Subject: Drones for crop spraying and spreading, supply by tender

Dear design office,

Our regional plant protection service lends machines to farm cooperatives. We want a folding multirotor drone that sprays crop protection liquid and also spreads seed and fertiliser granules. We expect to buy about 100 a year.

It must carry 10 litres of liquid or 10 kg of granules, and be changed from one to the other in the field. Starting full, it should stay up for at least 5 minutes. Sprayed from 1.5 m above the crop, the strip should be at least 3.5 m wide. Granules should cover at least 6 m from 2.5 m up, at up to 8 kg a minute.

It travels on small pickups, so folded it may take no more than 1.05 m square and 0.8 m in height. One person must open and fold it without tools. Ready to fly but with an empty tank it may weigh no more than 25 kg, so that two people can lift it.

Cooperatives fly near roads and people. If one motor stops with a full tank, the drone must still come down under control. A landing on hard ground at 0.8 m/s, fully loaded, must not bend anything. It is hosed down after work and lives with fertiliser dust.

Our depots have chargers for 12-cell lithium polymer packs (44.4 V) and will keep them. Their mechanics must be able to change an arm, a leg or a propeller blade with ordinary hand tools. The tender scores spare parts as well as price.

Our ceiling is 9,000 euros each, with one battery and a hand controller.

We know you as a metal and plastics workshop with a few fitters. You have told us that you do not laminate carbon fibre, and that costly moulds do not pay at 100 machines a year.

Kind regards,
Head of Equipment, Regional Plant Protection Service

The designer's answer:

I start from the heaviest machine that the brief allows: 25 kg empty plus 10 kg of load, or 343 N. My own estimate is 20 kg empty, so 30 kg and 294 N at take-off.

**Coming down on the rotors that are left**

The stopped motor decides the number of rotors. Take six with alternating senses. When one stops, its two partners of the same sense must carry half of 343 N, 86 N each, to keep the yaw in balance. The rotor opposite must then stand still, and nothing is left to steer with.

With eight, three partners share that half at 57 N each. The four of the other sense balance the tilt with 63 N on the two beside the gap and 23 N on the two far ones. All seven still turn. I choose eight rotors of 74 N peak. Together they give 592 N, twice the expected take-off weight.

Each rotor hovers at 294 / 8 = 37 N. I estimate 1.2 N m at 4,100 rpm for that, against a motor rated at 1.35 N m and 2.4 N m peak. The motor drives the propeller directly, so there is no reducer to keep clean.

The propellers are 584 mm across. On a regular octagon of 871 mm radius the axes stand 666 mm apart, which leaves 82 mm between tips.

**Two arms to a corner**

Arms hinged at the hub's edge and folded down would be about 700 mm long with their motor pods. They would need the hub 700 mm up, and with the canopy's 150 mm on top that breaks the 0.8 m limit. Eight separate arms folding sideways would need eight roots in the hub, each clamped and sealed.

So four fixed stubs leave the hub's corners, and each ends in a fork with two arms that fold sideways. Two arms lie along each side, one outside the other. The outer one opens first.

Carbon tube would be lighter, but we would have to buy it in, and the price ceiling is against it. 6061-T6 aluminium yields at 276 MPa. At full thrust two rotors bend a stub with 148 N × 0.626 m = 93 N m at the mouth of its clamp. A 30 by 2 mm tube of 6061-T6 then sees 80 MPa. The arm is 28 by 1 mm and sees 55 MPa. Both tubes hold. Fatigue at the clamps, and the hinge under 74 N × 0.468 m = 35 N m, must be worked out before release.

Each fold turns on an 8 mm stainless pin. Disc springs press the joint together so that the arm stays where it is put; I estimate 3 N m of friction. A hand-turned screw with a 12° cone wedges in a tongue of the fork and draws the two faces shut. Unlike a plain cross pin it takes up its own wear. It cannot be lost, because a shoulder screw stops it after 7 mm.

Each blade hinges on a post and folds back along its arm. At 5,800 rpm it pulls 1.8 kN. A post held only at its foot would see 1.8 kN × 6 mm = 10.8 N m, or 114 MPa, at every full-power run. A plate across both post tops takes part of the pull.

Foam combs hold the folded tubes and blades on the road.

**One tank for two jobs**

A liquid tank plus a hopper would mean two rotational moulds and two sets of mountings. The price ceiling settles it: one HDPE tank does both. Its floors slope at 35° or more so that granules run out. A threaded neck below takes either the spreader or a plain cap. The filler stands ahead of the hub, so it is filled without moving the battery.

The spreader is one vaned disc under a 46 mm port with a turning gate. At 10 kg a minute, granules leaving the vanes at 85 mm radius and 1,200 rpm take 0.167 kg/s × 126 rad/s × (0.085 m)² = 0.15 N m. The disc motor gives 0.2 N m. Two counter-turning discs would throw more evenly but double the drive, so I accept one.

For spraying, a bought 5 L/min diaphragm pump feeds four nozzles, two under the arms of each side, 1.61 m apart across the track. Hoses run along the stubs and arms.

**Legs, battery and wiring**

I estimate that a loaded landing at 0.8 m/s puts 400 N under each of the four skid ends. With 220 mm to the leg that is 88 N m. A 16 by 1.5 mm skid then sees 388 MPa. 6061 would stay bent; 7075-T6 yields at about 500 MPa and springs back. The legs are 20 by 1 mm tube, splayed 15°. The battery tray is clamped to all four and ties them together. The landing's 1,600 N on 30 kg make the 4.3 kg battery press on it with 229 N, three quarters of that at the rear. Without any help from the clamps, each rear strip, 26 mm wide, bends with 87 N × 44 mm = 3.8 N m. In 2 mm sheet that would be 221 MPa, and 5052 yields at 193 MPa. So the tray is 3 mm thick and sees 98 MPa, for 0.1 kg more.

The depots' chargers fix 12 cells. Eight motors at 37 A peak draw 296 A, and a 16 Ah pack rated 20C gives 320 A. The battery plug is rated for 150 A, and for 300 A only for seconds, so full power is for short bursts. The pack slides out to the rear, above the tank. Each arm's supply and signal run inside stub, fork and tube. The supply plugs into the power board and the signal into the flight controller. Under the board each supply has its own 50 A fuse. Without one, a short in an arm could burn its cable, or blow the pack's fuse and stop all eight rotors. The 37 A peak is 74% of the fuse's rating, and the pack's fuse must pass eight times that peak. A short in one arm on a full pack is to be tested before anyone flies. The satellite receiver and its compass stand on a mast above the battery leads.

**Making and keeping it**

At 100 a year the canopy and hub shell are thermoformed and routed. Plates, tray and most of the spreader's sheet parts are laser cut. Forks, knuckles and motor mounts are milled, and tubes are sawn and drilled. Only small parts needed in number earn an injection mould: 1,600 blades a year, pod covers and the skid fittings. The rotors' stators and magnet rings are bought and go into housings that we turn. Controllers, pump, servo, connectors and standard fasteners are bought too.

The fitters build the hub first, then legs, tray, tank and spreader. The arms come as finished units, and the propellers go on after the canopy. A depot changes an arm by its hinge nut and its plugs, under the canopy and the avionics bridge; a side arm has its hose as well. A blade takes two screws and the top plate. A leg comes out downwards once the skid is off, its bolt is out and its two clamps are loose.

**Against the brief**

- 10 L or 10 kg: met for liquid; missed for seed under 0.8 kg/L. Heavier granules heap up under the front filler. Unless a filling test shows that 12.5 L can be levelled in, the filler must move. The tank is about 14 L gross, so it holds less than 10 kg of light seed. I ask the buyer whether a smaller load of such seed will do, or whether the tank must grow. Its size would then have to be worked out from the lightest seed. One union nut, one connector, the cap and the strainer change the machine over.
- Five minutes: 16 Ah × 0.8 / 110 A gives 7 minutes hovering full. The current is an estimate, to be tested. Four nozzles at about 0.6 L/min each empty the tank in just over 4 minutes.
- Spray strip of 3.5 m: 110° fans set across the track reach 5.9 m from 1.5 m up, before the downwash narrows them. To be tested.
- Granules over 6 m: I estimate 8.5 m, to be tested. The drive takes 10 kg a minute. Whether the port passes 8 kg with only the lid's 2 mm vent isn't shown; if a test fails, the vent must grow.
- Folded size: met, 920 mm square over the foam combs and 692 mm high.
- No tools to open or fold: met.
- 25 kg: 20 kg by estimate, to be weighed.
- One motor stopped: the thrust is there, at 63 N of 74 N, but only for a short descent. It takes about 1.2 × 63 / 37 = 2.0 N m, above the motor's rated torque and below its peak. How long the motors stand that and the control behaviour are to be tested.
- Landing at 0.8 m/s: the skids hold by sum, and so does the tray under the battery. The legs' bending and their spreading pull on the tray are still to be worked out before release. The tray's rear strips, the plastic skid fittings and the whole machine are to be tested.
- Hosing and dust: the speed controllers are potted, the cable ways into the hub are plugged, and hub and pods have drains. The vented motors are open to water and dust. To be tested.
- 12-cell packs: met for the chargers. The pump needs 44 V, though, and a nearly empty pack gives about 42 V: another pump must be chosen. Hand tools at the depot: met.
- 9,000 euros and spare parts: not costed. Both must be priced, moulds included, before we bid.

Some weak spots stay open. The single disc throws farther to one side than to the other. Hovering full uses nearly 90% of the motors' rated torque, so their heat must be measured. The arm fuses are soldered, so a blown one means a new power board. The battery plug is the only isolator and lies among the rotors, so disarming by radio must be proven. The pump's suction port has no screen against granules and must get one; until then the tank and hose must be rinsed out before spraying. The blades also bend under lift at their eyes, so they need a fatigue sum and a spin test before anyone flies.

**Still open**

The model that follows doesn't have this yet:

- Tank size for light seed: no release before the buyer's answer.
- A screen for the suction port.
- A pump that still runs at 42 V.

design.py (build123d, millimetres) builds the pieces and their assembly, and ends with product, the parts list, where each made piece names the folder of its shop programs. Its other words: bodies: what moves as one, the first standing still; joins: how the copies of a body hold; joints: a tree, each at 0 in the pose drawn; stops: copies that meet at the end of a range; couples: gears, screws, belts and cables; cables: drawn only; order: each copy with the way it comes from, and how far; show: about six seconds of the product at work; beside: lies by the product; carries: the load of its use; yearly: how many are made in a year; spec: the ratings, loads, sizes and flows of such a product; drives: what moves each axis; tools: tool points with their payload; balances: it walks, flies, swims or balances. Part 1 of 4:

FILE: design.py
"""Folding eight-rotor spraying and spreading drone, 10 litres, folded for transport."""

from functools import cache
from math import acos, atan2, cos, degrees, hypot, radians, sin, tan

from build123d import *


# ---------------------------------------------------------------- skeleton
ARM_Z = 540  # the plane of all tube axes
CORNERS = (45, 135, 225, 315)  # headings of the four stubs
FORK_R = 408  # centre of the hub to centre of a fork
BRANCH_ANGLE, BRANCH = 40, 50  # puts the eight rotors on a regular octagon
PIVOT = 26  # hinge pin to tube axis
ARM = 468  # hinge face to rotor axis
# Each arm: stub heading, hand (+1 folds anticlockwise), angle folded, slant of its stowed blades
ARMS = ((45, -1, 101, 6), (45, 1, 89, 2), (135, -1, 103, 8), (135, 1, 103, -8),
        (225, -1, 89, -2), (225, 1, 101, -6), (315, -1, 88, -2), (315, 1, 88, 2))
SIDES = ((0, 7, 0, 463), (90, 1, 2, 457), (180, 4, 3, 457), (270, 6, 5, 463))  # heading, outer arm, inner arm, holder's back
HOLDER_SHIFT = (0, 0, 0, -6)  # along its side
SPRAY_ARMS = (0, 3, 4, 7)

# ---------------------------------------------------------------- screws
PITCH = {3: 0.5, 4: 0.7, 5: 0.8, 6: 1, 10: 1.5}
TAP_DRILL = {3: 2.5, 4: 3.3, 5: 4.2, 10: 8.5}
CLEAR = {3: 3.4, 4: 4.5, 5: 5.5}
SINK = {3: 6.8, 4: 9}
CLINCH_HOLE, CLINCH_M4_HOLE = 4.2, 5.4
RIVET_HOLE = 3.3  # for blind rivets 3.2, which leave the cable ways free
RIVET_LEN, RIVET_SET = {"Fork": 9.5, "Knuckle": 8, "Mount": 8}, 1.5  # ISO 15973, by their grips; setting shortens them so much
LEAD_IN = 0.5
SLIP = 0.1  # play of a tube in its socket or clamp, on the diameter; the glue line where it is bonded

# ---------------------------------------------------------------- hub
HUB_OUTLINE = ((84, 192), (138, 174), (168, 144))  # one quarter, at the shell's rim
HUB_CORNER_R = 24
PLATE_T = 2
LOWER_Z, UPPER_Z = 504, 562  # undersides of the two plates
LOWER_INSET, UPPER_INSET = 15.5, 3
SKIN = 2  # wall of canopy and shell
SHELL_H, SHELL_DRAFT, SHELL_EDGE_R = 62, 9, 5
SHELL_WINDOW, SHELL_WINDOW_R = 284, 36
SHELL_SCREWS = [(x, y) for x in (-50, 50) for y in (-160, 160)]
DRAINS, DRAIN_D = [(x, y) for x in (-30, 30) for y in (-130, 130)], 3
BOOT_D, BOOT_BORE, BOOT_T, BOOT_R, BOOT_HOLE = 37, 28.5, 10, 211, 36
RIM_D, RIM_EDGE, RIM_DRAFT, RIM_FLARE, RIM_FLANK, RIM_RUN = 48, 1, 3, 6, 24, 36  # the shell stands out round each stub
SEAL_T, SEAL_W, CANOPY_POST = 3, 9, 4  # the canopy squeezes the foam by a third and sits on its posts
CANOPY_Z = UPPER_Z + CANOPY_POST
CANOPY_LIP, CANOPY_PLAY = 7, 1.2
CANOPY_SCREWS = [(x, y) for x in (-160.5, 160.5) for y in (-95, 0, 95)]
WING_R, SPINE_R = 8, 10  # rounding of the creases
WING_FOOT = ((78, 171), (127, 155), (147, 135))
WING_RIDGE = ((76, -45, 38), (76, 112, 44))
SPINE_SIDE = ((-166, -4), (-144, 27), (-20, 66), (122, 84), (166, -4))  # y, z: nose, brow, crown, tail, foot
SPINE_HALF, SPINE_LEAN, SPINE_BEVEL = 79, 10, 13
FIN = ((76, 72, 112, 40), (102, 96, 58, 18), (124, 110, 16, 5))  # z, y, length, width
STUB_D, STUB_WALL, STUB_FROM, STUB_TO = 30, 2, 98, FORK_R - 2  # 80 MPa at full thrust
CLAMP_R, CLAMP_SPAN, CLAMP_W, CLAMP_T, CLAMP_SCREW, CLAMP_GAP = 140, 64, 48, 14, 19.5, 2
CLAMP_BELOW, CLAMP_ABOVE = ARM_Z - LOWER_Z - PLATE_T, UPPER_Z - ARM_Z
CLAMP_THREAD, PINCH_THREAD = (10, 12.5), (CLAMP_ABOVE + 14, CLAMP_ABOVE + 16.5)  # tapped and drilled
CLAMP_WEB, CLAMP_CORNER, CLAMP_RELIEF, CLAMP_HOLES = 3, 8.5, 4, (12, 8, -25)  # side walls, their corners, room for the leg screws, lightening holes
KEY_HOLE = 4.2  # at the stub's inner end, where it is not bent, for the screw that stops it turning or pulling out
BOARD_W, BOARD_T, BOARD_LIFT, BOARD_SCREW_R = 110, 2, 22, 47
BOARD_SCREWS = [(BOARD_SCREW_R, 0), (0, BOARD_SCREW_R), (-BOARD_SCREW_R, 0), (0, -BOARD_SCREW_R)]
BOARD_Z = LOWER_Z + BOARD_LIFT
XT60_R, XT60_SIDE, XT60_PITCH, XT60_SIZE = 47, 9.5, 7.2, (32, 15.5, 8)  # AMASS XT60PW
BATTERY_PADS, BATTERY_PAD_HOLE = ((33, 10.5), (33, -10.5)), 9.6  # plus, minus
FUSE, FUSE_R, FUSE_SIDE = (12, 6, 5), 36, 5  # under the board, one to each arm
TERMINAL, LUG = (13, 11, 9.5, 5), (12, 2, 10, 30)  # diameter and height of the head, of the spigot; palm's width and thickness, barrel, length
XT30_PITCH, XT_LEG = 5, 2.7  # AMASS XT30U
XT30_AT = {"pump": (-10, 41), "spreader": (10, 41)}
RAIL_PLUGS = {"12 V": (-13, -37), "5 V": (-34.5, -1), "volts": (11, -38)}
RAIL_SOCKETS = {12: ("XH", "B4B-XH-A", 2.5), 5: ("PH", "B4B-PH-K", 2)}  # by volts: JST series, header, pitch; neither takes the other's plug
INLET_X, INLET_HOLE, INLET_SCREW = 100, (21, 41), 26
INLET_BODY, INLET_NOSE, INLET_PITCH, INLET_GRIP = (40, 20, 3, 18), (36, 16, 14), 18, 30  # 8 mm contacts; the body's height above and below the plate
OUTLETS, OUTLET_HOLE = {"pump": (-128, 38), "spreader": (128, 38)}, 16.3  # sealed panel sockets M16
HATCH, HATCH_R = 140, 20  # the power board goes in and out here
BRIDGE_W, BRIDGE_END, BRIDGE_SCREWS = 52, (100, 44), (42, 100)
SIDE_WINDOW, END_WINDOW, WINDOW_R = (120, 52, 104), (152, 150, 40), 14  # in the upper plate: distance out, width, length
AVIONICS = {"Flight controller": (0, (46, 72, 18, 4)), "Radio": (-92, (58, 42, 16, 4)), "Satellite receiver": (100, (56, 56, 15, 22))}
MAST_T, MAST_W, MAST_H, MAST_TOP, MAST_LEAN = 1.5, 40, 54, 46, 12  # lifts the compass away from the battery leads
PAD, PLUG, PLUG_DEPTH, PLUG_Z = (40, 36, 3), (5.6, 4, 7), 4, 8  # damping pads and keyed signal plugs

# ---------------------------------------------------------------- fork and knuckle
FORK_W, FORK_EDGE_R, FORK_BLEND, FORK_SLEEVE = 34, 8, 6, 33.5
FORK_SOCKET, FORK_STEM, FORK_RIVET = 62, 18, 40  # back from the centre: the socket's mouth, its root, its rivets
BRANCH_WAY, WAY_CHAMFER = (21, 4), 1  # for the cables: diameter, and shift toward the pin; its edges at the hinge
EYE_R, EYE_T, EYE_STAY = 7.4, 18, 26  # the stay runs so far back along the branch
PIN_D, PIN_STEP, PIN_PLAY, PIN_STUD = 8, 10, 0.04, 6  # in the eye, in the upper lug; its thread
PIN_HEAD, PIN_FLATS, PIN_FLOAT, PIN_LEDGE = (16, 2.5), 13, 0.3, 1.5  # a ledge of the knuckle keeps the head from turning
HINGE_BUSH = (15, 1, 5.5)  # flange, its thickness, length
DISC_SPRING, SPRING_SET = (12.5, 6.2, 0.7, 0.3), 0.2  # DIN 2093 A 12.5; two nested press with 1.2 kN, and the hinge holds about 3 N m
TONGUE = (38, 43, 20.5, 8)  # radii about the hinge pin, length, and its tip's distance from the arm's axis
KNUCKLE_HEAD, KNUCKLE_H, KNUCKLE_LOCK_SIDE, KNUCKLE_LEN, KNUCKLE_R = 24, 34, 28, 56, 9
KNUCKLE_MOUTH, MOUTH_DEPTH, KNUCKLE_WAY = (-18, 12, 24, 5.2), 22, 24  # from y, to y, height, corner
LUG_R, LUG_GAP, LUG_SLOT = 8, EYE_T + 2 * HINGE_BUSH[1], 9
SLEEVE_D, KNUCKLE_RIVET = 33, 44
LOCK_X, LOCK_THREAD, LOCK_FLANGE, LOCK_HEAD = 11, 10, (15, 2), (11.5, 9)
LOCK_LEN, LOCK_DOG, LOCK_RELIEF, LOCK_HOLE = 19.5, (8, 8), (8, 2.15), 8.5
LOCK_CONE, LOCK_TAPER = 5.5, 12  # the dog's cone wedges on the far wall of the tongue's hole and draws the hinge shut
LOCK_GAP, LOCK_TRAVEL = 1, 7  # left under the flange to take up wear; from home to the keeper's head
FLUTE_D, FLUTE_R, DETENT_Y, DETENT = 3, 5.6, -24, (4, 9, 2.5, 0.15)  # a ball plunger clicks into four flutes of the thread: size, length, ball, its stand
KEEPER_X, KEEPER_D, KEEPER_HEAD, KEEPER_THREAD = LOCK_X + 9.7, 4, (7, 3), (6, 7, 8.5)  # the screw's thread, tapped and drilled
TUBE_D, TUBE_WALL = 28, 1

# ---------------------------------------------------------------- motor pod
POD_D, POD_H, POD_CHAMFER, POD_FLOOR, BAY_D = 72, 34, 4, 4, 68
NECK_END, NECK_BLEND, MOUNT_LEN, TUBE_SEAT, CABLE_WAY = 52, 20, 104, 44, 22
EAR_OUT, EAR_H, EAR_BLEND, EAR_SPOT, EAR_SCREW_Y, EAR_SCREWS = 24, 11, 7.2, 6, 19.5, (-96, -80)
SLIT_W, SLIT_SAW, SLIT_Y, SLIT_END = 1.2, 50, 31, -78
SCALLOP_R, SCALLOP_D, SCALLOP_DEPTH, SCALLOP_ANGLES = 35.5, 6, 2.8, range(-120, 121, 30)
COVER_SCREW_R, COVER_T, COVER_DISH = 30.5, 3, (26, 18, 6)
COVER_THREAD, COVER_BOSS_R, BAY_CORNER = (8, 10), 4.5, 5.5
COVER_DRAIN_R = 15  # a drain in the floor of the dish, beside the rod's foot
PHASE_R, PHASE_D, PHASE_SPREAD, PHASE_WIRE = 23, 10, 2.2, 3.2  # way and grommet for three phase leads of 14 AWG, each sealed in its own hole
MOUNT_RIVET = 70  # back from the rotor's axis; it sets that axis upright and keeps the pod on
TUBE_LEN = ARM - TUBE_SEAT - KNUCKLE_HEAD
ESC_SIZE, ESC_X, ESC_EAR_Y, ESC_EAR_T = (40, 36, 13), 5, 22.5, 2.5  # clear of the phase leads
PHASE_SOCKET, PHASE_NOSE, PHASE_PLUG, PHASE_PITCH = (8, 14, 24, 10), (18, 6.5, 7), (20.5, 8, 12), 6  # AMASS MR60; the socket's x, length, width, height

# ---------------------------------------------------------------- motor, heights above the pod
MOTOR_D, BASE_T, BASE_BOSS, BASE_PILOT, BASE_SCREW_R = 63, 4, (35, 6), (20, 1.5), 15
STATOR_D, STATOR_BORE, STATOR_Z, STATOR_H, STATOR_SEAT = 55, 22, 7, 16, 25
BEARING = (8, 16, 5, 10.6)  # 688-2RS with C3 play: bore, outside, width, inner ring
BEARING_Z, BEARING_STEP = (3, 18), 14
SEAT_D, SHAFT_D, CAP_BORE, SPACER_BORE = 16.02, 8.005, 8.03, 8.1  # the outer rings are bonded, the inner ones sit on k5, the bell slides on
RING_Z, RING_H, YOKE_ID, AIR_GAP = 5, 20, 60, 0.4
CAP_Z, CAP_TOP, CAP_TOP_D, CAP_RIM, CAP_SPIGOT, CAP_ROOF = RING_Z + RING_H, 33, 46, 2, 2, 27.5
CAP_NOSE, CAP_RECESS = 10.4, STATOR_D + 1.5  # the bell runs 0.75 clear of the stator
CAP_BOSS_D, VENT_R, VENT_D, VENT_ANGLES = 15, 18, 5, (30, 60, 120, 150, 210, 240, 300, 330)
SHAFT_COLLAR, SHAFT_TOP, SHAFT_THREAD = (10.4, 1.6), CAP_TOP + 1.5, (9, 11.5)
SHAFT_RELIEF = (7.6, 0.8)  # the ground seat runs out in it at the collar

# ---------------------------------------------------------------- propeller, 23 inch
POST_X, POST_D, PROP_HUB_T, PROP_HUB_R, PROP_END_R, PROP_SCREW_Y = 23, 9.96, 5, 15, 10, 10.5
PROP_PILOT, PROP_WINDOW, POST_SEAT = (8.05, 2), (26, 10), (10, 1.5)  # each post's top sits in the plate, which takes half the pull
ROOT_BORE, ROOT_BOSS, ROOT_T, ROOT_BUSH = 12, 17.4, 8, (12.04, 10.02)  # a bronze bush is pressed into the boss of each eye
ROOT_R, ROOT_WEB, NYLON_T, WAVE_T, PROP_PLATE_T = 16, 4.4, 2, 0.5, 3  # a blade pulls 1.8 kN at 5800 rpm: 17 MPa across its eye
BLADE_WASHER, WAVE_WASHER = (18, 10), (20, 10.5)  # under and over each eye
WAVE_SET = 0.3
POST_H = NYLON_T + ROOT_T + WAVE_T
BLADE = ((9.5, 25, 4.2, 0), (26, 30, 4.3, 2), (50, 39, 4.1, 13), (80, 44, 3.7, 17), (120, 44, 3.2, 14), (160, 42, 2.8, 11),
         (200, 39, 2.4, 9), (235, 35, 2.1, 8), (257, 29, 1.8, 7), (269, 17, 1.6, 7))  # span, chord, thickness, pitch angle
BLADE_EDGE = 1
HOLDER_LEN, HOLDER_T, HOLDER_Z, HOLDER_R = 210, 20, (-35, 90), 9
HOLDER_TAPER, HOLDER_LIP = (24, 46), (10, 4)  # run and top of the slanted back; length and gap of the lips that close on the blades
HOLDER_SLOTS = ((0, 20, 36), (61, 12, 10))  # middle, height and back: tubes, blades
HOLDER_POCKETS, HOLDER_POCKET_D, HOLDER_SHORT = (63, 125.5), TUBE_D - 1, 15  # each tube snaps into its own; the lowest prong is so much shorter

# ---------------------------------------------------------------- nozzles
ROD_D, ROD_WALL, ROD_LEN, FOOT_D, FOOT_H, FOOT_SOCKET = 14, 1, 150, 26, 28, 14

# ---------------------------------------------------------------- landing gear
SKID_X, SKID_D, SKID_LEN, GRIP_D, GRIP_LEN = 250, 16, 750, 34, 160
SKID_WALL = 1.5  # in 7075 it springs back from 110 N m, a loaded landing at 1 m/s
SKID_Z = GRIP_D / 2
LEG_Y, LEG_D, LEG_SPLAY, LEG_WALL = 75, 20, 15, 1
LEG_RUN = (LOWER_Z - SKID_Z) / cos(radians(LEG_SPLAY))  # skid axis to lower plate, along the leg
LEG_TOP_X = SKID_X - LEG_RUN * sin(radians(LEG_SPLAY))
SOCKET_HEAD, SOCKET_D, SOCKET_LEN, SOCKET_SEAT, SOCKET_SCREW = (38, 15), 25, 50, 17, 9
SOCKET_CONE, SOCKET_STOCK, LEG_BOLT = 4, 6, 36
SOCKET_THREAD = (7.5, 9)  # tapped and drilled
TEE_WALL, TEE_LEN, TEE_H, TEE_SEAT, TEE_WEB, TEE_BOLT = 3, 46, 44, 8.5, 2.5, (17.5, 16)
TEE_SHOULDER, TEE_NECK, TEE_DRAFT, TEE_GAP = 19, 34, 1, 0.6  # the bolts draw the halves onto the leg across this gap
LEG_LEN = LEG_RUN - SOCKET_SEAT - TEE_SEAT
CLIP_R, CLIP_H, CLIP_EAR, CLIP_EAR_T, CLIP_SCREW_X, CLIP_SLIT_Y = 13.5, 14, 28, 13, 21, -6
CLIP_RUN = 350  # up the leg from the skid

# ---------------------------------------------------------------- tank, heights above its outlet
TANK_Z, TANK_H, TANK_R, TANK_WALL = 144, 266, 48, 3
NUT_FLANGE, NUT_D = 1.5, 6  # closed-end rivet nut M4, only round the filler
BOSS_FLANGE, BOSS_HUB, BOSS_THREAD = (24, 2.5), (12, 11), 10.5  # blind spin-weld boss with a brass insert M4
OUTLET_D, SUCTION_Z, SUCTION_D, SUCTION_STEM = 96, 46, 18, 14
OUTLET_PITCH, OUTLET_THREAD, OUTLET_BORE, OUTLET_RIM = 4, 18, 72, 104  # a turned neck, 7 thick or more under its thread
OUTLET_CONE, OUTLET_SHOULDER, OUTLET_SEAT, OUTLET_H = 15, 24, 27, 33  # the tank is welded into its socket
DOWEL_R, DOWEL, DOWEL_SEAT, DOWEL_HOLE = 40.5, (4, 10), 4.5, (4.2, 6)  # clocks the spreader on the neck
TANK_BACK = 112
TANK_LEVELS = ((TANK_H - TANK_R, -130, (48, -212)), (174, -105, (44, -150)))  # the core that TANK_R rounds: z, front of the flank, nose
TANK_SUMP = (80, 20, (-16, 0))  # z, half width, front and back; no floor is flatter than 35 degrees
FILLER_Y, FILLER_Z, FILLER_TILT, FILLER_NECK = -228, 296, 20, (116, 70, 6)  # ahead of the hub, open from above; diameter, length, edge
FILLER_D, FILLER_SCREW_R, LID_D, LID_THREAD = 74, 46, 104, 82
STRAINER, STRAINER_AT = (76, 2, 60), (-80, 330)  # its rim and depth; it is out for granules, and lies behind the tank
TRAY_Z, TRAY_T, TRAY_Y, TRAY_W = 414, 3, 28, 168  # clamped to the legs, which it ties together; 98 MPa at a loaded landing
TRAY_WING, TRAY_FLANGE, TRAY_SCREW = 128, 20, 12  # length of the wings; their flanges and screws, down from the bend
TRAY_LIPS, TRAY_LIP_W, TRAY_PLAY = (25, 9), 120, 0.5  # front and back stops of the battery, which is lifted over the back one
TRAY_WINDOW, TRAY_WINDOWS, WING_WINDOW = (50, 24, 6), (60, 36, 2, 5), (102, 30, 76)  # size; pitches and counts; distance out, size
BATTERY_PAD = (140, 180, 2)
BATTERY_SIZE, STRAP_PITCH, STRAP_W, STRAP_T = (150, 190, 75), 108, 20, 2
PUMP_Z, PUMP_FEET = 196, [(x, z) for x in (-30, 30) for z in (-13, 13)]

# ---------------------------------------------------------------- spreader
DISC_X, DECK_Z, DECK_T, DECK_D, PORT_D = 58, 100, 3, 194, 46
SPREADER_HEADING = -30  # the granules leave straight ahead, in a fan about 8.5 m wide from 2.5 m up
COLLAR_FOOT, COLLAR_WAIST, COLLAR_FLANGE, COLLAR_SCREW_R = (68, 26), (80, 29), (91, 6), 28.5
UNION_D, UNION_H, UNION_FLOOR, UNION_RELIEF, UNION_PLAY = 106, 19, 4, 6, 0.4  # the spreader's nut and the plain cap
COLLAR_THREAD = (10.5, 12.5)
CAP_AT = (20, 330)  # the plain cap for spraying, lying behind the tank
GASKET_T = 2
COLLAR_SEAT = TANK_Z - DECK_Z - DECK_T
GUARD_D, GUARD_H, GUARD_T, GUARD_HOLE, GUARD_SCREW_R, GUARD_BEND = 226, 31, 0.8, 174, 91.5, 2
GUARD_ANGLES = (45, 135, 225, 315)
DECK_WINDOWS, DECK_WINDOW = (-110, -65, -20), (32, 80, 34)  # headings; radii and degrees
MODULE, GATE_TEETH, PINION_TEETH, BACKLASH = 1.5, 40, 20, 0.3
GATE_T, GATE_GAP, PINION_GAP, GATE_SWING, SHUTTER_R = 2, 0.15, 0.4, 60, 26
SHUTTER_REACH, GATE_BEVEL, GATE_LAND = 85, 30, 0.3  # the closing edge is ground from below, to cut a granule that it catches
GATE_Z, PINION_Z = DECK_Z - GATE_GAP - GATE_T, DECK_Z - PINION_GAP - GATE_T
SERVO_X, SERVO_HEADING = MODULE * (GATE_TEETH + PINION_TEETH) / 2, 36
SERVO_SCREWS, HORN_D, HORN_SCREW = ((23, 6), (23, -6)), 20, 7
DRIVE_D, DRIVE_H, DRIVE_SCREW, DRIVE_SHAFT = 46, 25, 12.5, 6
DRIVER_SIZE, DRIVER_R, DRIVER_HEADING, DRIVER_SCREW = (24, 40, 14), 58, 100, 14
BUSH_D, BUSH_PLAY, BUSH_FLANGE, BUSH_BORE = 12, 0.04, (20, 2), 7
GATE_BORE, GATE_PLAY, GATE_ARM = 14, 0.06, 30
DISC_D, DISC_T, DISC_Z, DISC_HUB, DISC_SCREW_R = 176, 1, 54, (30, 5, 16, 18), 11
SET_SCREW_Z = 10
VANE_R, VANE_H, VANE_FOOT, VANES = (20, 85), 13, 10, 4
VANE_PITCH = 10  # forward and back in turn, which widens the fan

# ---------------------------------------------------------------- hand controller
REMOTE_AT, REMOTE_SIZE, REMOTE_SCREEN = (117, -248, 4), (190, 152, 40), (146, 84, -22)
REMOTE_CORNERS, REMOTE_BEZEL, REMOTE_LAMP = (14, 26), (4, 0.8), (60, 4)  # near and far; width and height; y and diameter


def polar(r, angle):
    return r * cos(radians(angle)), r * sin(radians(angle))


def mirrored(quarter):
    """A whole outline from its first quarter, which runs from the y axis to the x axis."""
    half = [*quarter, *((x, -y) for x, y in reversed(quarter))]
    return [*half, *((-x, y) for x, y in reversed(half))][::-1]


def tapped(size, depth, drilled):
    """Blind tapped holes at the current locations."""
    Hole(size / 2, depth)
    Hole(TAP_DRILL[size] / 2, drilled)


def lead_ins(bore, length):
    """Chamfers both mouths of a bore along z."""
    with Locations(*(Plane((0, 0, side * length / 2), z_dir=(0, 0, side)) for side in (-1, 1))):
        Cone(bore / 2 - LEAD_IN, bore / 2 + LEAD_IN, 2 * LEAD_IN, align=HANGING, mode=Mode.SUBTRACT)


def section(points, plane=Plane.XZ):
    """A half section (radius, height) to revolve."""
    with BuildSketch(plane) as s:
        Polygon(*points, align=None)
    return s.sketch


def turned(points):
    with BuildPart() as p:
        revolve(section(points), Axis.Z)
    return p.part


def tube(outside, bore, length):
    with BuildPart() as p:
        with BuildSketch():
            Circle(outside / 2)
            Circle(bore / 2, mode=Mode.SUBTRACT)
        extrude(amount=length)
    return p.part


def cross_hole(outside, z, d=CLEAR[3]):
    """Along y through a tube, for an M3 bolt or a pair of rivets."""
    with BuildPart() as p:
        with Locations((0, 0, z)):
            Cylinder(d / 2, outside + 2, rotation=(90, 0, 0))
    return p.part


def bent(points, thickness, plane):
    """The section of a sheet whose middle runs through the points; its bends have an inner radius of one thickness."""
    with BuildSketch(plane) as s:
        with BuildLine():
            FilletPolyline(*points, radius=1.5 * thickness)
        trace(line_width=thickness)
    return s.sketch


ON_FLOOR = (Align.CENTER, Align.CENTER, Align.MIN)
HANGING = (Align.CENTER, Align.CENTER, Align.MAX)


# ================================================================ canopy and hub
def hub_outline(inset):
    with BuildSketch() as s:
        Polygon(*mirrored(HUB_OUTLINE), align=None)
        fillet(s.vertices(), HUB_CORNER_R)
        if inset:
            offset(amount=-inset)
    return s.sketch


def canopy_form(skin, skirt=0):
    """The canopy as a solid: skin 0 is its inside, SKIN its outside. z = 0 lies on the seal."""
    with BuildPart() as wings:
        foot = [(x, y, -3) for x, y in mirrored(WING_FOOT)]
        ConvexPolyhedron(foot + [(side * x, y, z) for x, y, z in WING_RIDGE for side in (-1, 1)], align=None)
        offset(amount=WING_R - SKIN + skin)
    with BuildPart() as spine:
        with BuildSketch(Plane.YZ):
            with BuildLine():
                nose, brow, crown, tail, heel = SPINE_SIDE
                Polyline(tail, heel, nose, brow)
                ThreePointArc(brow, crown, tail)
            make_face()
        extrude(amount=SPINE_HALF, both=True)
        for side in (-1, 1):
            flank = Plane((side * SPINE_HALF, 0, -8), z_dir=(side * cos(radians(SPINE_LEAN)), 0, sin(radians(SPINE_LEAN))))
            split(bisect_by=flank, keep=Keep.BOTTOM)
        roof = spine.faces().filter_by(GeomType.CYLINDER)[0]
        chamfer(roof.edges().sort_by(SortBy.LENGTH)[-2:], SPINE_BEVEL)
        offset(amount=SPINE_R - SKIN + skin)
    with BuildPart() as p:
        depth = CANOPY_LIP + skirt
        brim = Pos(0, 0, skin) * hub_outline(-CANOPY_PLAY - skin)
        loft([Pos(0, 0, -depth) * hub_outline(-CANOPY_PLAY - skin - (depth + skin) * tan(radians(5))), brim], ruled=True)
        fillet(p.faces().sort_by(Axis.Z)[-1].edges(), 1 + skin)
        add([wings.part, spine.part])
        for z, y, length, width in FIN:
            with BuildSketch(Plane.XY.offset(z + 0.8 * skin)):
                with Locations((0, y)):
                    SlotOverall(length + 1.3 * skin, width + 1.5 * skin, rotation=90)
        loft(ruled=True)
        split(bisect_by=Plane.XY.offset(-depth))
    return p.part


@cache
def make_canopy():
    with BuildPart() as p:
        add(canopy_form(SKIN))
        add(canopy_form(0, skirt=2), mode=Mode.SUBTRACT)
        with Locations([(x, y, SKIN) for x, y in CANOPY_SCREWS]):
            Hole(CLEAR[3] / 2, 2 * SKIN)
    return p.part


def stub_rims(skin, top):
    """U-shaped pads with sloping flanks that run from below each stub up to the shell's edge."""
    r = RIM_D / 2 + RIM_RUN * tan(radians(RIM_FLANK)) - (SKIN - skin) / cos(radians(RIM_FLANK))
    (x, y), flare = polar(r, -RIM_FLARE), SHELL_H * tan(radians(RIM_FLARE))
    with BuildPart() as p:
        loft([Pos(0, 0, z) * hub_outline(SKIN - skin + RIM_EDGE + (SHELL_H - SKIN - z) * tan(radians(RIM_DRAFT))) for z in (0, top)], ruled=True)
        with BuildSketch(Rot(0, 0, CORNERS[0]) * Pos(BOOT_R + BOOT_T - RIM_RUN, 0, ARM_Z - LOWER_Z) * Plane.YZ.location):
            with BuildLine():
                ThreePointArc((-x, y), (0, -r), (x, y))
                Polyline((x, y), (x + flare, y + SHELL_H), (-x - flare, y + SHELL_H), (-x, y))
            make_face()
        extrude(amount=RIM_RUN + SKIN, taper=RIM_FLANK, mode=Mode.INTERSECT)
        mirror(about=Plane.XZ)
        mirror(about=Plane.YZ)
    return p.part


def shell_form(skin, rise=0):
    """The hub shell as a solid: skin 0 is its inside, SKIN its outside. z = 0 is the inner floor."""
    slope = tan(radians(SHELL_DRAFT))
    top = SHELL_H - SKIN
    with BuildPart() as p:
        loft([Pos(0, 0, z) * hub_outline(SKIN - skin + (top - z) * slope) for z in (-skin, top + rise)], ruled=True)
        fillet(p.faces().sort_by(Axis.Z)[0].edges(), SHELL_EDGE_R - SKIN + skin)
        add(stub_rims(skin, top + rise))
    return p.part


@cache
def make_hub_shell():
    with BuildPart() as p:
        add(shell_form(SKIN))
        add(shell_form(0, rise=2), mode=Mode.SUBTRACT)
        with BuildSketch():
            RectangleRounded(SHELL_WINDOW, SHELL_WINDOW, SHELL_WINDOW_R)
            with Locations(SHELL_SCREWS):
                Circle(CLEAR[3] / 2)
        extrude(amount=-SKIN, mode=Mode.SUBTRACT)
        for heading in CORNERS:
            with BuildSketch(Plane((0, 0, ARM_Z - LOWER_Z), z_dir=(*polar(1, heading), 0))):
                Circle(BOOT_HOLE / 2)
            extrude(amount=FORK_R, mode=Mode.SUBTRACT)
    return p.part


CLAMP_ENDS = (-CLAMP_SPAN / 2, CLAMP_SPAN / 2)
CLAMP_SCREWS = [(Rot(0, 0, heading) * Pos(CLAMP_R + x, side * CLAMP_SCREW)).position for heading in CORNERS for x in CLAMP_ENDS for side in (-1, 1)]
KEY_SCREWS = [polar(CLAMP_R + CLAMP_ENDS[0], heading) for heading in CORNERS]
BRIDGE_NUTS = [(sx * BRIDGE_SCREWS[0], sy * BRIDGE_SCREWS[1]) for sx in (-1, 1) for sy in (-1, 1)]
SOCKET_SCREWS = [(sx * LEG_TOP_X + x, sy * LEG_Y + y) for sx in (1, -1) for sy in (1, -1)
                 for x in (-SOCKET_SCREW, SOCKET_SCREW) for y in (-SOCKET_SCREW, SOCKET_SCREW)]


@cache
def make_lower_plate():
    with BuildPart() as p:
        with BuildSketch():
            add(hub_outline(LOWER_INSET))
            with Locations(*CLAMP_SCREWS, *SOCKET_SCREWS):
                Circle(CLEAR[4] / 2, mode=Mode.SUBTRACT)
            with Locations(*SHELL_SCREWS, *BOARD_SCREWS, (INLET_X, -INLET_SCREW), (INLET_X, INLET_SCREW)):
                Circle(CLINCH_HOLE / 2, mode=Mode.SUBTRACT)
            with Locations((INLET_X, 0)):
                RectangleRounded(*INLET_HOLE, 4, mode=Mode.SUBTRACT)
            with Locations(*OUTLETS.values()):
                Circle(OUTLET_HOLE / 2, mode=Mode.SUBTRACT)
            with Locations(DRAINS):
                Circle(DRAIN_D / 2, mode=Mode.SUBTRACT)
        extrude(amount=PLATE_T)
    return p.part


@cache
def make_upper_plate():
    with BuildPart() as p:
        with BuildSketch():
            add(hub_outline(UPPER_INSET))
            with Locations(*CLAMP_SCREWS, *KEY_SCREWS):
                Circle(CLEAR[4] / 2, mode=Mode.SUBTRACT)
            with Locations(*CANOPY_SCREWS, *BRIDGE_NUTS):
                Circle(CLINCH_HOLE / 2, mode=Mode.SUBTRACT)
            RectangleRounded(HATCH, HATCH, HATCH_R, mode=Mode.SUBTRACT)
            with GridLocations(2 * SIDE_WINDOW[0], 0, 2, 1):
                RectangleRounded(*SIDE_WINDOW[1:], WINDOW_R, mode=Mode.SUBTRACT)
            with GridLocations(0, 2 * END_WINDOW[0], 1, 2):
                RectangleRounded(*END_WINDOW[1:], WINDOW_R, mode=Mode.SUBTRACT)
        extrude(amount=PLATE_T)
    return p.part


@cache
def make_canopy_seal():
    with BuildPart() as p:
        with BuildSketch():
            add(hub_outline(UPPER_INSET))
            add(hub_outline(UPPER_INSET + SEAL_W), mode=Mode.SUBTRACT)
            with Locations(CANOPY_SCREWS):
                Circle(CLEAR[4] / 2, mode=Mode.SUBTRACT)
        extrude(amount=SEAL_T)
    return p.part


@cache
def make_bridge():
    """Carries the avionics across the hatch, and lifts off with them."""
    with BuildPart() as p:
        with BuildSketch() as s:
            Rectangle(BRIDGE_W, 2 * BRIDGE_SCREWS[1])
            with GridLocations(0, 2 * BRIDGE_SCREWS[1], 1, 2):
                Rectangle(*BRIDGE_END)
            fillet(s.vertices(), 6)
            with Locations(BRIDGE_NUTS):
                Circle(CLEAR[3] / 2, mode=Mode.SUBTRACT)
        extrude(amount=PLATE_T)
    return p.part


MAST_FOOT = MAST_TOP / 2 + MAST_H * tan(radians(MAST_LEAN))
MAST_SECTION = [(BRIDGE_END[0] / 2, MAST_T / 2), (MAST_FOOT, MAST_T / 2), (MAST_TOP / 2, MAST_H + MAST_T / 2)]
MAST_SCREWS = [(-BRIDGE_SCREWS[0], 0), (BRIDGE_SCREWS[0], 0)]


@cache
def make_compass_mast():
    """A hat section under the bridge's rear screws."""
    with BuildPart() as p:
        extrude(bent([*MAST_SECTION, *((-x, z) for x, z in MAST_SECTION[::-1])], MAST_T, Plane.XZ), MAST_W / 2, both=True)
        with Locations(MAST_SCREWS):
            Hole(CLEAR[3] / 2)
    return p.part


@cache
def make_root_clamp():
    """Two slit rings joined by side walls, which carry the shear between the plates. The stub's axis is x; the slit lies toward +y."""
    length, inside, (hole_d, hole_y, hole_z) = CLAMP_SPAN + CLAMP_T, CLAMP_SPAN - CLAMP_T, CLAMP_HOLES
    with BuildPart() as p:
        with BuildSketch(Plane.YZ):
            with Locations((0, -CLAMP_BELOW)):
                Rectangle(CLAMP_W, CLAMP_BELOW + CLAMP_ABOVE, align=(Align.CENTER, Align.MIN))
            Circle((STUB_D + SLIP) / 2, mode=Mode.SUBTRACT)
            Rectangle(CLAMP_W, CLAMP_GAP, align=(Align.MIN, Align.CENTER), mode=Mode.SUBTRACT)
            with Locations((-hole_y, hole_z), (hole_y, hole_z)):
                Circle(hole_d / 2, mode=Mode.SUBTRACT)
        extrude(amount=length / 2, both=True)
        with BuildSketch():
            RectangleRounded(inside, CLAMP_W - 2 * CLAMP_WEB, CLAMP_CORNER)
        extrude(amount=CLAMP_BELOW, both=True, mode=Mode.SUBTRACT)
        with Locations((0, 0, -CLAMP_BELOW)):
            Box(inside, CLAMP_W, CLAMP_RELIEF, align=ON_FLOOR, mode=Mode.SUBTRACT)
        with Locations(Plane.YZ.offset(length / 2)):
            Cone((STUB_D + SLIP) / 2 - LEAD_IN, (STUB_D + SLIP) / 2 + LEAD_IN, 2 * LEAD_IN, align=HANGING, mode=Mode.SUBTRACT)
        with Locations([Plane((x, y, -CLAMP_BELOW), z_dir=(0, 0, -1)) for x in CLAMP_ENDS for y in (-CLAMP_SCREW, CLAMP_SCREW)]):
            tapped(4, *CLAMP_THREAD)
        with Locations([(x, -CLAMP_SCREW, CLAMP_ABOVE) for x in CLAMP_ENDS]):
            tapped(4, *CLAMP_THREAD)
        with Locations([(x, CLAMP_SCREW, CLAMP_ABOVE) for x in CLAMP_ENDS]):
            Hole(CLEAR[4] / 2, CLAMP_ABOVE)
            tapped(4, *PINCH_THREAD)
        with Locations((CLAMP_ENDS[0], 0, CLAMP_ABOVE)):
            Hole(4 / 2, CLAMP_ABOVE)
    return p.part


STUB_KEY, STUB_RIVET = CLAMP_R + CLAMP_ENDS[0] - STUB_FROM, FORK_R - FORK_RIVET - STUB_FROM


@cache
def make_stub():
    """Its top is -x."""
    with BuildPart() as p:
        add(tube(STUB_D, STUB_D - 2 * STUB_WALL, STUB_TO - STUB_FROM))
        add(cross_hole(STUB_D, STUB_RIVET, RIVET_HOLE), mode=Mode.SUBTRACT)
        with Locations(Plane((-STUB_D / 2, 0, STUB_KEY), z_dir=(-1, 0, 0))):
            Hole(KEY_HOLE / 2, STUB_D / 2)
    return p.part


@cache
def make_stub_boot():
    return tube(BOOT_D, BOOT_BORE, BOOT_T)


@cache
def make_power_board():
    with BuildPart() as p:
        with BuildSketch():
            RegularPolygon(BOARD_W / 2, 8, major_radius=False, rotation=22.5)
            with Locations(BOARD_SCREWS):
                Circle(1.6, mode=Mode.SUBTRACT)
            with Locations(BATTERY_PADS):
                Circle(BATTERY_PAD_HOLE / 2, mode=Mode.SUBTRACT)
            with Locations([Rot(0, 0, heading) * Pos(XT60_R, hand * XT60_SIDE) for heading, hand, *_ in ARMS]):
                with GridLocations(0, XT60_PITCH, 1, 2):
                    Circle(XT_LEG / 2, mode=Mode.SUBTRACT)
            with Locations(*XT30_AT.values()):
                with GridLocations(XT30_PITCH, 0, 2, 1):
                    Circle(XT_LEG / 2, mode=Mode.SUBTRACT)
        extrude(amount=BOARD_T)
    return p.part


# ================================================================ fork and fold hinge
def branch_place(hand):
    """A branch's hinge face, seen from the fork's centre; the hinge pin lies toward hand * y."""
    return Rot(0, 0, hand * BRANCH_ANGLE) * Pos(BRANCH, 0, 0)


EYES = [branch_place(hand) * Pos(0, hand * PIVOT) for hand in (-1, 1)]
BRANCH_WAYS = [branch_place(hand) * Pos(0, hand * BRANCH_WAY[1]) * Rot(0, 90, 0) for hand in (-1, 1)]
LOCK_SEAT = (LOCK_X + (LOCK_DOG[0] - LOCK_HOLE / cos(radians(LOCK_TAPER))) / 2, KNUCKLE_LOCK_SIDE + LOCK_GAP - LOCK_LEN + LOCK_CONE)  # the hole's axis where the cone begins
LOCK_HOLES = [branch_place(hand) * Pos(LOCK_SEAT[0], -hand * LOCK_SEAT[1]) * Rot(0, 0, hand * LOCK_TAPER) * Rot(90 * hand, 0, 0) * Pos(0, 0, 3) for hand in (-1, 1)]


def on_branch(x, y):
    return tuple((branch_place(1) * Pos(x, y)).position)[:2]


def fork_outline(stem, past=0):
    """The Y from above, from so far back along the stub to so far past the hinge faces."""
    half = FORK_W / 2
    side = [(-stem, half), (-half * tan(radians(BRANCH_ANGLE / 2)), half), on_branch(past, half), on_branch(past, -half)]
    crotch = (half / sin(radians(BRANCH_ANGLE)), 0)
    with BuildSketch() as s:
        Polygon(*((x, -y) for x, y in side), crotch, *side[::-1], align=None)
        fillet([s.vertices().sort_by_distance(at)[0] for at in (side[1], (side[1][0], -half), crotch)], FORK_BLEND)
    return s.sketch


def fork_fittings():
    """One branch's eye with its stay, and the tongue that stands in the open knuckle."""
    half, (inner, outer, length, tip) = FORK_W / 2, TONGUE
    touch = polar(EYE_R, 180 + degrees(atan2(PIVOT - half, EYE_STAY) - acos(EYE_R / hypot(PIVOT - half, EYE_STAY))))
    with BuildSketch() as tongue:
        with Locations((0, PIVOT)):
            Circle(outer)
            Circle(inner, mode=Mode.SUBTRACT)
        with Locations((0, -tip)):
            Rectangle(length, half, align=(Align.MIN, Align.MAX), mode=Mode.INTERSECT)
    with BuildSketch() as s:
        Polygon((0, half - 1), (0, PIVOT), (touch[0], PIVOT + touch[1]), (-EYE_STAY, half), (-EYE_STAY - 6, half), (-EYE_STAY - 6, half - 1), align=None)
        fillet(s.vertices().sort_by_distance((-EYE_STAY, half))[0], FORK_BLEND)
        with Locations((0, PIVOT)):
            Circle(EYE_R)
        add(tongue.sketch)
    return branch_place(1) * s.sketch


@cache
def make_fork():
    """Bonded and riveted on the end of a stub, which comes from -x."""
    with BuildPart() as p:
        extrude(fork_outline(FORK_STEM), FORK_W / 2, both=True)
        fillet([e for e in p.edges().filter_by(Plane.XY) if abs(e.length - FORK_W) > 0.01], FORK_EDGE_R)
        with BuildSketch():
            add(fork_fittings())
            mirror(about=Plane.XZ)
        extrude(amount=EYE_T / 2, both=True)
        with BuildSketch(Plane.YZ.offset(-FORK_SOCKET)):
            Circle(FORK_SLEEVE / 2)
        extrude(amount=FORK_SOCKET - FORK_STEM)
        with Locations(Plane((-FORK_SOCKET, 0, 0), z_dir=(-1, 0, 0))):
            CounterSinkHole((STUB_D + SLIP) / 2, (STUB_D + SLIP) / 2 + LEAD_IN, FORK_SOCKET + STUB_TO - FORK_R, 90)
        with Locations(BRANCH_WAYS):
            r = BRANCH_WAY[0] / 2
            add(turned([(0, -BRANCH - r / tan(radians(59))), (r, -BRANCH), (r, -WAY_CHAMFER), (r + WAY_CHAMFER, 0), (0, 0)]), mode=Mode.SUBTRACT)
        with Locations(EYES):
            Cylinder(PIN_D / 2, EYE_T, mode=Mode.SUBTRACT)
        with Locations(LOCK_HOLES):
            Cylinder(LOCK_HOLE / 2, 12, align=HANGING, mode=Mode.SUBTRACT)
        with Locations((-FORK_RIVET, 0, 0)):
            add(cross_hole(FORK_W, 0, RIVET_HOLE), mode=Mode.SUBTRACT)
    return p.part


LEDGE_Y, LUG_TOP = PIVOT - (PIN_FLATS + SLIP) / 2, KNUCKLE_H / 2 - PIN_LEDGE


def knuckle_mouth(more=0):
    low, high, height, corner = KNUCKLE_MOUTH
    with BuildSketch() as s:
        with Locations(((low + high) / 2, 0)):
            RectangleRounded(high - low + 2 * more, height + 2 * more, corner + more)
    return s.sketch


@cache
def make_knuckle():
    """The arm's half of the hinge: x along the arm from the hinge face, the pin toward +y."""
    half = KNUCKLE_H / 2
    with BuildPart() as p:
        with BuildSketch(Plane.YZ) as head:
            Polygon((-KNUCKLE_LOCK_SIDE, -half), (half, -half), (half, half), (-KNUCKLE_LOCK_SIDE, half), align=None)
            fillet(head.vertices().group_by(Axis.X)[0], KNUCKLE_R)
        extrude(amount=KNUCKLE_HEAD)
        with BuildSketch() as lug:
            near, far = PIVOT - LUG_R, PIVOT + LUG_R
            Polygon((0, half), (KNUCKLE_HEAD, half), (KNUCKLE_HEAD, near), (4, far), (-LUG_R, far), (-LUG_R, near), (0, near), align=None)
            for corner, radius in (((-LUG_R, near), 7), ((-LUG_R, far), LUG_R), ((4, far), 7)):
                fillet(lug.vertices().sort_by_distance(corner)[0], radius)
        extrude(amount=half, both=True)
        with BuildSketch(Plane.YZ.offset(KNUCKLE_HEAD)):
            Circle(SLEEVE_D / 2)
        extrude(amount=KNUCKLE_LEN - KNUCKLE_HEAD)
        with Locations(Plane.YZ.offset(KNUCKLE_LEN)):
            CounterSinkHole((TUBE_D + SLIP) / 2, (TUBE_D + SLIP) / 2 + LEAD_IN, KNUCKLE_LEN - KNUCKLE_HEAD, 90)
        extrude(Plane.YZ * knuckle_mouth(), MOUTH_DEPTH, mode=Mode.SUBTRACT)
        loft([Plane.YZ * knuckle_mouth(WAY_CHAMFER), Plane.YZ.offset(WAY_CHAMFER) * knuckle_mouth()], ruled=True, mode=Mode.SUBTRACT)
        with Locations(Plane.YZ.offset(KNUCKLE_HEAD)):
            Hole(KNUCKLE_WAY / 2, KNUCKLE_HEAD - MOUTH_DEPTH)
        with Locations((LUG_SLOT, half, 0)):
            Box(30, 30, LUG_GAP, align=(Align.MAX, Align.MIN, Align.CENTER), mode=Mode.SUBTRACT)
        with Locations((0, LEDGE_Y, -half), (0, LEDGE_Y, half)):
            Box(2 * KNUCKLE_HEAD, 30, 2 * PIN_LEDGE, align=(Align.CENTER, Align.MIN, Align.CENTER), mode=Mode.SUBTRACT)
        with Locations((0, PIVOT, half)):
            Hole(PIN_STEP / 2)
        with Locations(Plane((LOCK_X, -KNUCKLE_LOCK_SIDE, 0), z_dir=(0, -1, 0))):
            Hole(LOCK_THREAD / 2, KNUCKLE_LOCK_SIDE / 2)
        with Locations(Plane((KEEPER_X, -KNUCKLE_LOCK_SIDE, 0), z_dir=(0, -1, 0))):
            tapped(3, *KEEPER_THREAD[1:])
        with Locations((LOCK_X, DETENT_Y, half)):
            Hole(DETENT[0] / 2, half)
        with Locations(Plane((KNUCKLE_RIVET, -half, 0), z_dir=(0, -1, 0))):
            Hole(RIVET_HOLE / 2)
    return p.part


PIN_NECK, PIN_SHANK = LUG_TOP + PIN_FLOAT - EYE_T / 2, EYE_T + HINGE_BUSH[2]
NUT_SEAT = EYE_T / 2 + LUG_TOP + 2 * DISC_SPRING[2] + DISC_SPRING[3] - SPRING_SET
PIN_LEN, PIN_RELIEF = NUT_SEAT + 8, (4.6, 1.5)
PIN_OUTSIDE = [(PIN_STUD / 2 - 0.6, -PIN_LEN), (PIN_STUD / 2, 0.6 - PIN_LEN), (PIN_STUD / 2, -PIN_SHANK), ((PIN_D - PIN_PLAY) / 2 - LEAD_IN, -PIN_SHANK),
               ((PIN_D - PIN_PLAY) / 2, LEAD_IN - PIN_SHANK), ((PIN_D - PIN_PLAY) / 2, 0), ((PIN_STEP - PIN_PLAY) / 2, 0), ((PIN_STEP - PIN_PLAY) / 2, PIN_NECK),
               (PIN_HEAD[0] / 2, PIN_NECK)]


@cache
def make_hinge_pin():
    """Its step, at z = 0, presses the fork's eye onto the bush in the lower lug, so that the arm stays where it is put."""
    head_r, top = PIN_HEAD[0] / 2, PIN_NECK + PIN_HEAD[1]
    with BuildPart() as p:
        revolve(section([(0, -PIN_LEN), *PIN_OUTSIDE, (head_r, top - LEAD_IN), (head_r - LEAD_IN, top), (0, top)]), Axis.Z)
        with Locations((0, 0, -PIN_SHANK - PIN_RELIEF[1])):
            add(tube(PIN_D, PIN_RELIEF[0], PIN_RELIEF[1]), mode=Mode.SUBTRACT)
        Box(2 * head_r + 2, PIN_FLATS, 3 * PIN_LEN, mode=Mode.INTERSECT)
    return p.part


LOCK_TIP = LOCK_DOG[0] / 2 - (LOCK_CONE - LEAD_IN) * tan(radians(LOCK_TAPER))
LOCK_NOSE = [(LOCK_TIP - LEAD_IN, -LOCK_LEN), (LOCK_TIP, LEAD_IN - LOCK_LEN), (LOCK_DOG[0] / 2, LOCK_CONE - LOCK_LEN), (LOCK_DOG[0] / 2, LOCK_DOG[1] - LOCK_LEN),
             (LOCK_THREAD / 2, LOCK_DOG[1] + 1 - LOCK_LEN)]
FLUTES = [polar(FLUTE_R, a) for a in CORNERS]


@cache
def make_lock_screw():
    (head_d, head_h), (flange_d, flange_t), (relief_d, relief) = LOCK_HEAD, LOCK_FLANGE, LOCK_RELIEF
    with BuildPart() as p:
        revolve(section([(0, -LOCK_LEN), *LOCK_NOSE, (LOCK_THREAD / 2, -relief), (relief_d / 2, -relief), (relief_d / 2, 0), (flange_d / 2, 0), (flange_d / 2, flange_t),
                         (head_d / 2, flange_t), (head_d / 2, head_h - 0.5), (head_d / 2 - 0.5, head_h), (0, head_h)]), Axis.Z)
        with Locations(FLUTES):
            Cylinder(FLUTE_D / 2, LOCK_LEN, align=HANGING, mode=Mode.SUBTRACT)
    return p.part


TUBE_RIVET = ARM - MOUNT_RIVET - KNUCKLE_HEAD


@cache
def make_arm_tube():
    with BuildPart() as p:
        add(tube(TUBE_D, TUBE_D - 2 * TUBE_WALL, TUBE_LEN))
        add(cross_hole(TUBE_D, KNUCKLE_RIVET - KNUCKLE_HEAD, RIVET_HOLE), mode=Mode.SUBTRACT)
        with Locations(Plane((0, -TUBE_D / 2, TUBE_RIVET), z_dir=(0, -1, 0))):
            Hole(RIVET_HOLE / 2, TUBE_D / 2)
    return p.part


# ================================================================ motor pod and motor
BASE_SCREWS = [polar(BASE_SCREW_R, a) for a in CORNERS]
COVER_SCREWS = [polar(COVER_SCREW_R, a) for a in (0, 120, 240)]
ESC_SCREWS = [(0, -ESC_EAR_Y), (0, ESC_EAR_Y)]


def pod_outline(neck_end=NECK_END):
    with BuildSketch() as s:
        Circle(POD_D / 2)
        Rectangle(neck_end, POD_H, align=(Align.MAX, Align.CENTER))
        fillet([v for v in s.vertices() if -POD_D / 2 < v.X < 0], NECK_BLEND)
    return s.sketch

@cache
def make_motor_mount():
    """The rotor's axis is z; the arm tube comes in from -x."""
    half = POD_H / 2
    with BuildPart() as p:
        extrude(pod_outline(), half, both=True)
        chamfer([e for e in p.edges().group_by(Axis.Z)[-1] if e.center().X > 0.1 - NECK_END], POD_CHAMFER)
        with BuildSketch(Plane.YZ.offset(-MOUNT_LEN)) as sleeve:
            Circle(SLEEVE_D / 2)
            Rectangle(EAR_OUT, EAR_H, align=(Align.MIN, Align.CENTER))
            fillet([v for v in sleeve.vertices() if 0 < v.X < EAR_OUT - 1 and abs(v.Y) > 1], EAR_BLEND)
        extrude(amount=MOUNT_LEN - NECK_END)
        with BuildSketch(Plane.XY.offset(-half)) as bay:
            Circle(BAY_D / 2)
            with Locations(COVER_SCREWS):
                Circle(COVER_BOSS_R, mode=Mode.SUBTRACT)
            fillet([v for v in bay.vertices() if abs(Vector(v).length - BAY_D / 2) < 0.01 and abs(v.Y) > 0.1], BAY_CORNER)
        extrude(amount=POD_H - POD_FLOOR, mode=Mode.SUBTRACT)
        with Locations(Plane((-MOUNT_LEN, 0, 0), z_dir=(-1, 0, 0))):
            CounterSinkHole((TUBE_D + SLIP) / 2, (TUBE_D + SLIP) / 2 + LEAD_IN, MOUNT_LEN - TUBE_SEAT, 90)
            Hole(CABLE_WAY / 2, MOUNT_LEN - BAY_D / 2 + 5)
        with BuildSketch():
            with Locations((SLIT_END - SLIT_SAW / 2, SLIT_Y)):
                SlotCenterToCenter(SLIT_SAW, SLIT_SAW)
        extrude(amount=SLIT_W / 2, both=True, mode=Mode.SUBTRACT)
        with Locations([(x, EAR_SCREW_Y, EAR_H / 2) for x in EAR_SCREWS]):
            Cylinder(EAR_SPOT / 2, SLEEVE_D / 2, align=ON_FLOOR, mode=Mode.SUBTRACT)
            Hole(CLEAR[3] / 2, EAR_H / 2)
            Hole(3 / 2)
        with Locations(Plane((-MOUNT_RIVET, -SLEEVE_D / 2, 0), z_dir=(0, -1, 0))):
            Hole(RIVET_HOLE / 2, SLEEVE_D / 2)
        with Locations((0, 0, half)):
            CounterSinkHole(BASE_PILOT[0] / 2, BASE_PILOT[0] / 2 + LEAD_IN, POD_FLOOR, 90)
            with Locations((-PHASE_R, 0)):
                Hole(PHASE_D / 2, POD_FLOOR)
            with Locations(ESC_SCREWS):
                Hole(3 / 2, POD_FLOOR)
            with Locations([polar(SCALLOP_R, a) for a in SCALLOP_ANGLES]):
                Hole(SCALLOP_D / 2, SCALLOP_DEPTH)
        with Locations([Plane((x, y, half - POD_FLOOR), z_dir=(0, 0, -1)) for x, y in BASE_SCREWS]):
            CounterSinkHole(CLEAR[3] / 2, SINK[3] / 2, POD_FLOOR, 90)
        with Locations([Plane((x, y, -half), z_dir=(0, 0, -1)) for x, y in COVER_SCREWS]):
            tapped(3, *COVER_THREAD)
    return p.part


@cache
def make_pod_cover():
    rim_r, floor_r, depth = COVER_DISH
    with BuildPart() as p:
        revolve(section([(CLEAR[5] / 2, -depth), (floor_r, -depth), (rim_r, -COVER_T), (POD_D / 2 - 0.1, -COVER_T), (POD_D / 2, 0),
                         (rim_r - 0.5, 0), (floor_r - 0.5, COVER_T - depth), (CLEAR[5] / 2, COVER_T - depth)]), Axis.Z)
        with Locations(COVER_SCREWS):
            Hole(CLEAR[3] / 2)
        with Locations((COVER_DRAIN_R, 0)):
            Hole(DRAIN_D / 2)
    return p.part


BASE_TOP = STATOR_Z + STATOR_H
BASE_OUTSIDE = [(BASE_PILOT[0] / 2 - 0.43, -BASE_PILOT[1]), (BASE_PILOT[0] / 2 - 0.03, 0.4 - BASE_PILOT[1]), (BASE_PILOT[0] / 2 - 0.03, 0),
                (MOTOR_D / 2, 0), (MOTOR_D / 2, BASE_T),
                (BASE_BOSS[0] / 2, BASE_T), (BASE_BOSS[0] / 2, BASE_BOSS[1]), (STATOR_SEAT / 2, BASE_BOSS[1]), (STATOR_SEAT / 2, STATOR_Z),
                (STATOR_BORE / 2 - 0.02, STATOR_Z), (STATOR_BORE / 2 - 0.02, BASE_TOP - 0.4), (STATOR_BORE / 2 - 0.42, BASE_TOP)]


@cache
def make_motor_base():
    seat, step, lower, upper = SEAT_D / 2, BEARING_STEP / 2, BEARING_Z[0] + BEARING[2], BEARING_Z[1]
    with BuildPart() as p:
        revolve(section([*BASE_OUTSIDE, (seat + 0.3, BASE_TOP), (seat, BASE_TOP - 0.3), (seat, upper), (step, upper), (step, lower), (seat, lower),
                         (seat, 0.3 - BASE_PILOT[1]), (seat + 0.3, -BASE_PILOT[1])]), Axis.Z)
        with Locations(BASE_SCREWS):
            Hole(3 / 2)
        with Locations((-PHASE_R, 0)):
            Hole(PHASE_D / 2)
    return p.part


CAP_OUTSIDE = [(YOKE_ID / 2 - 0.42, CAP_Z - CAP_SPIGOT), (YOKE_ID / 2 - 0.02, CAP_Z - CAP_SPIGOT + 0.4), (YOKE_ID / 2 - 0.02, CAP_Z),
               (MOTOR_D / 2, CAP_Z), (MOTOR_D / 2, CAP_Z + CAP_RIM), (CAP_TOP_D / 2, CAP_TOP)]
CAP_INSIDE = [(CAP_NOSE / 2, BASE_TOP), (CAP_NOSE / 2, BASE_TOP + 1), (CAP_BOSS_D / 2, BASE_TOP + 1), (CAP_BOSS_D / 2, CAP_ROOF),
              (CAP_RECESS / 2, CAP_ROOF), (CAP_RECESS / 2, CAP_Z - CAP_SPIGOT)]


@cache
def make_bell_cap():
    """It is balanced once the magnet ring is bonded on."""
    with BuildPart() as p:
        bore = CAP_BORE / 2
        revolve(section([*CAP_OUTSIDE, (bore, CAP_TOP), (bore, BASE_TOP + 0.3), (bore + 0.3, BASE_TOP), *CAP_INSIDE]), Axis.Z)
        with Locations((0, -PROP_SCREW_Y), (0, PROP_SCREW_Y)):
            Hole(3 / 2)
        with Locations([polar(VENT_R, a) for a in VENT_ANGLES]):
            Hole(VENT_D / 2)
    return p.part


SPACER_H = BEARING_Z[1] - BEARING_Z[0] - BEARING[2]


@cache
def make_bearing_spacer():
    """Between the inner rings, so that the shaft screw's pull doesn't pass through the balls."""
    return tube(CAP_NOSE, SPACER_BORE, SPACER_H)
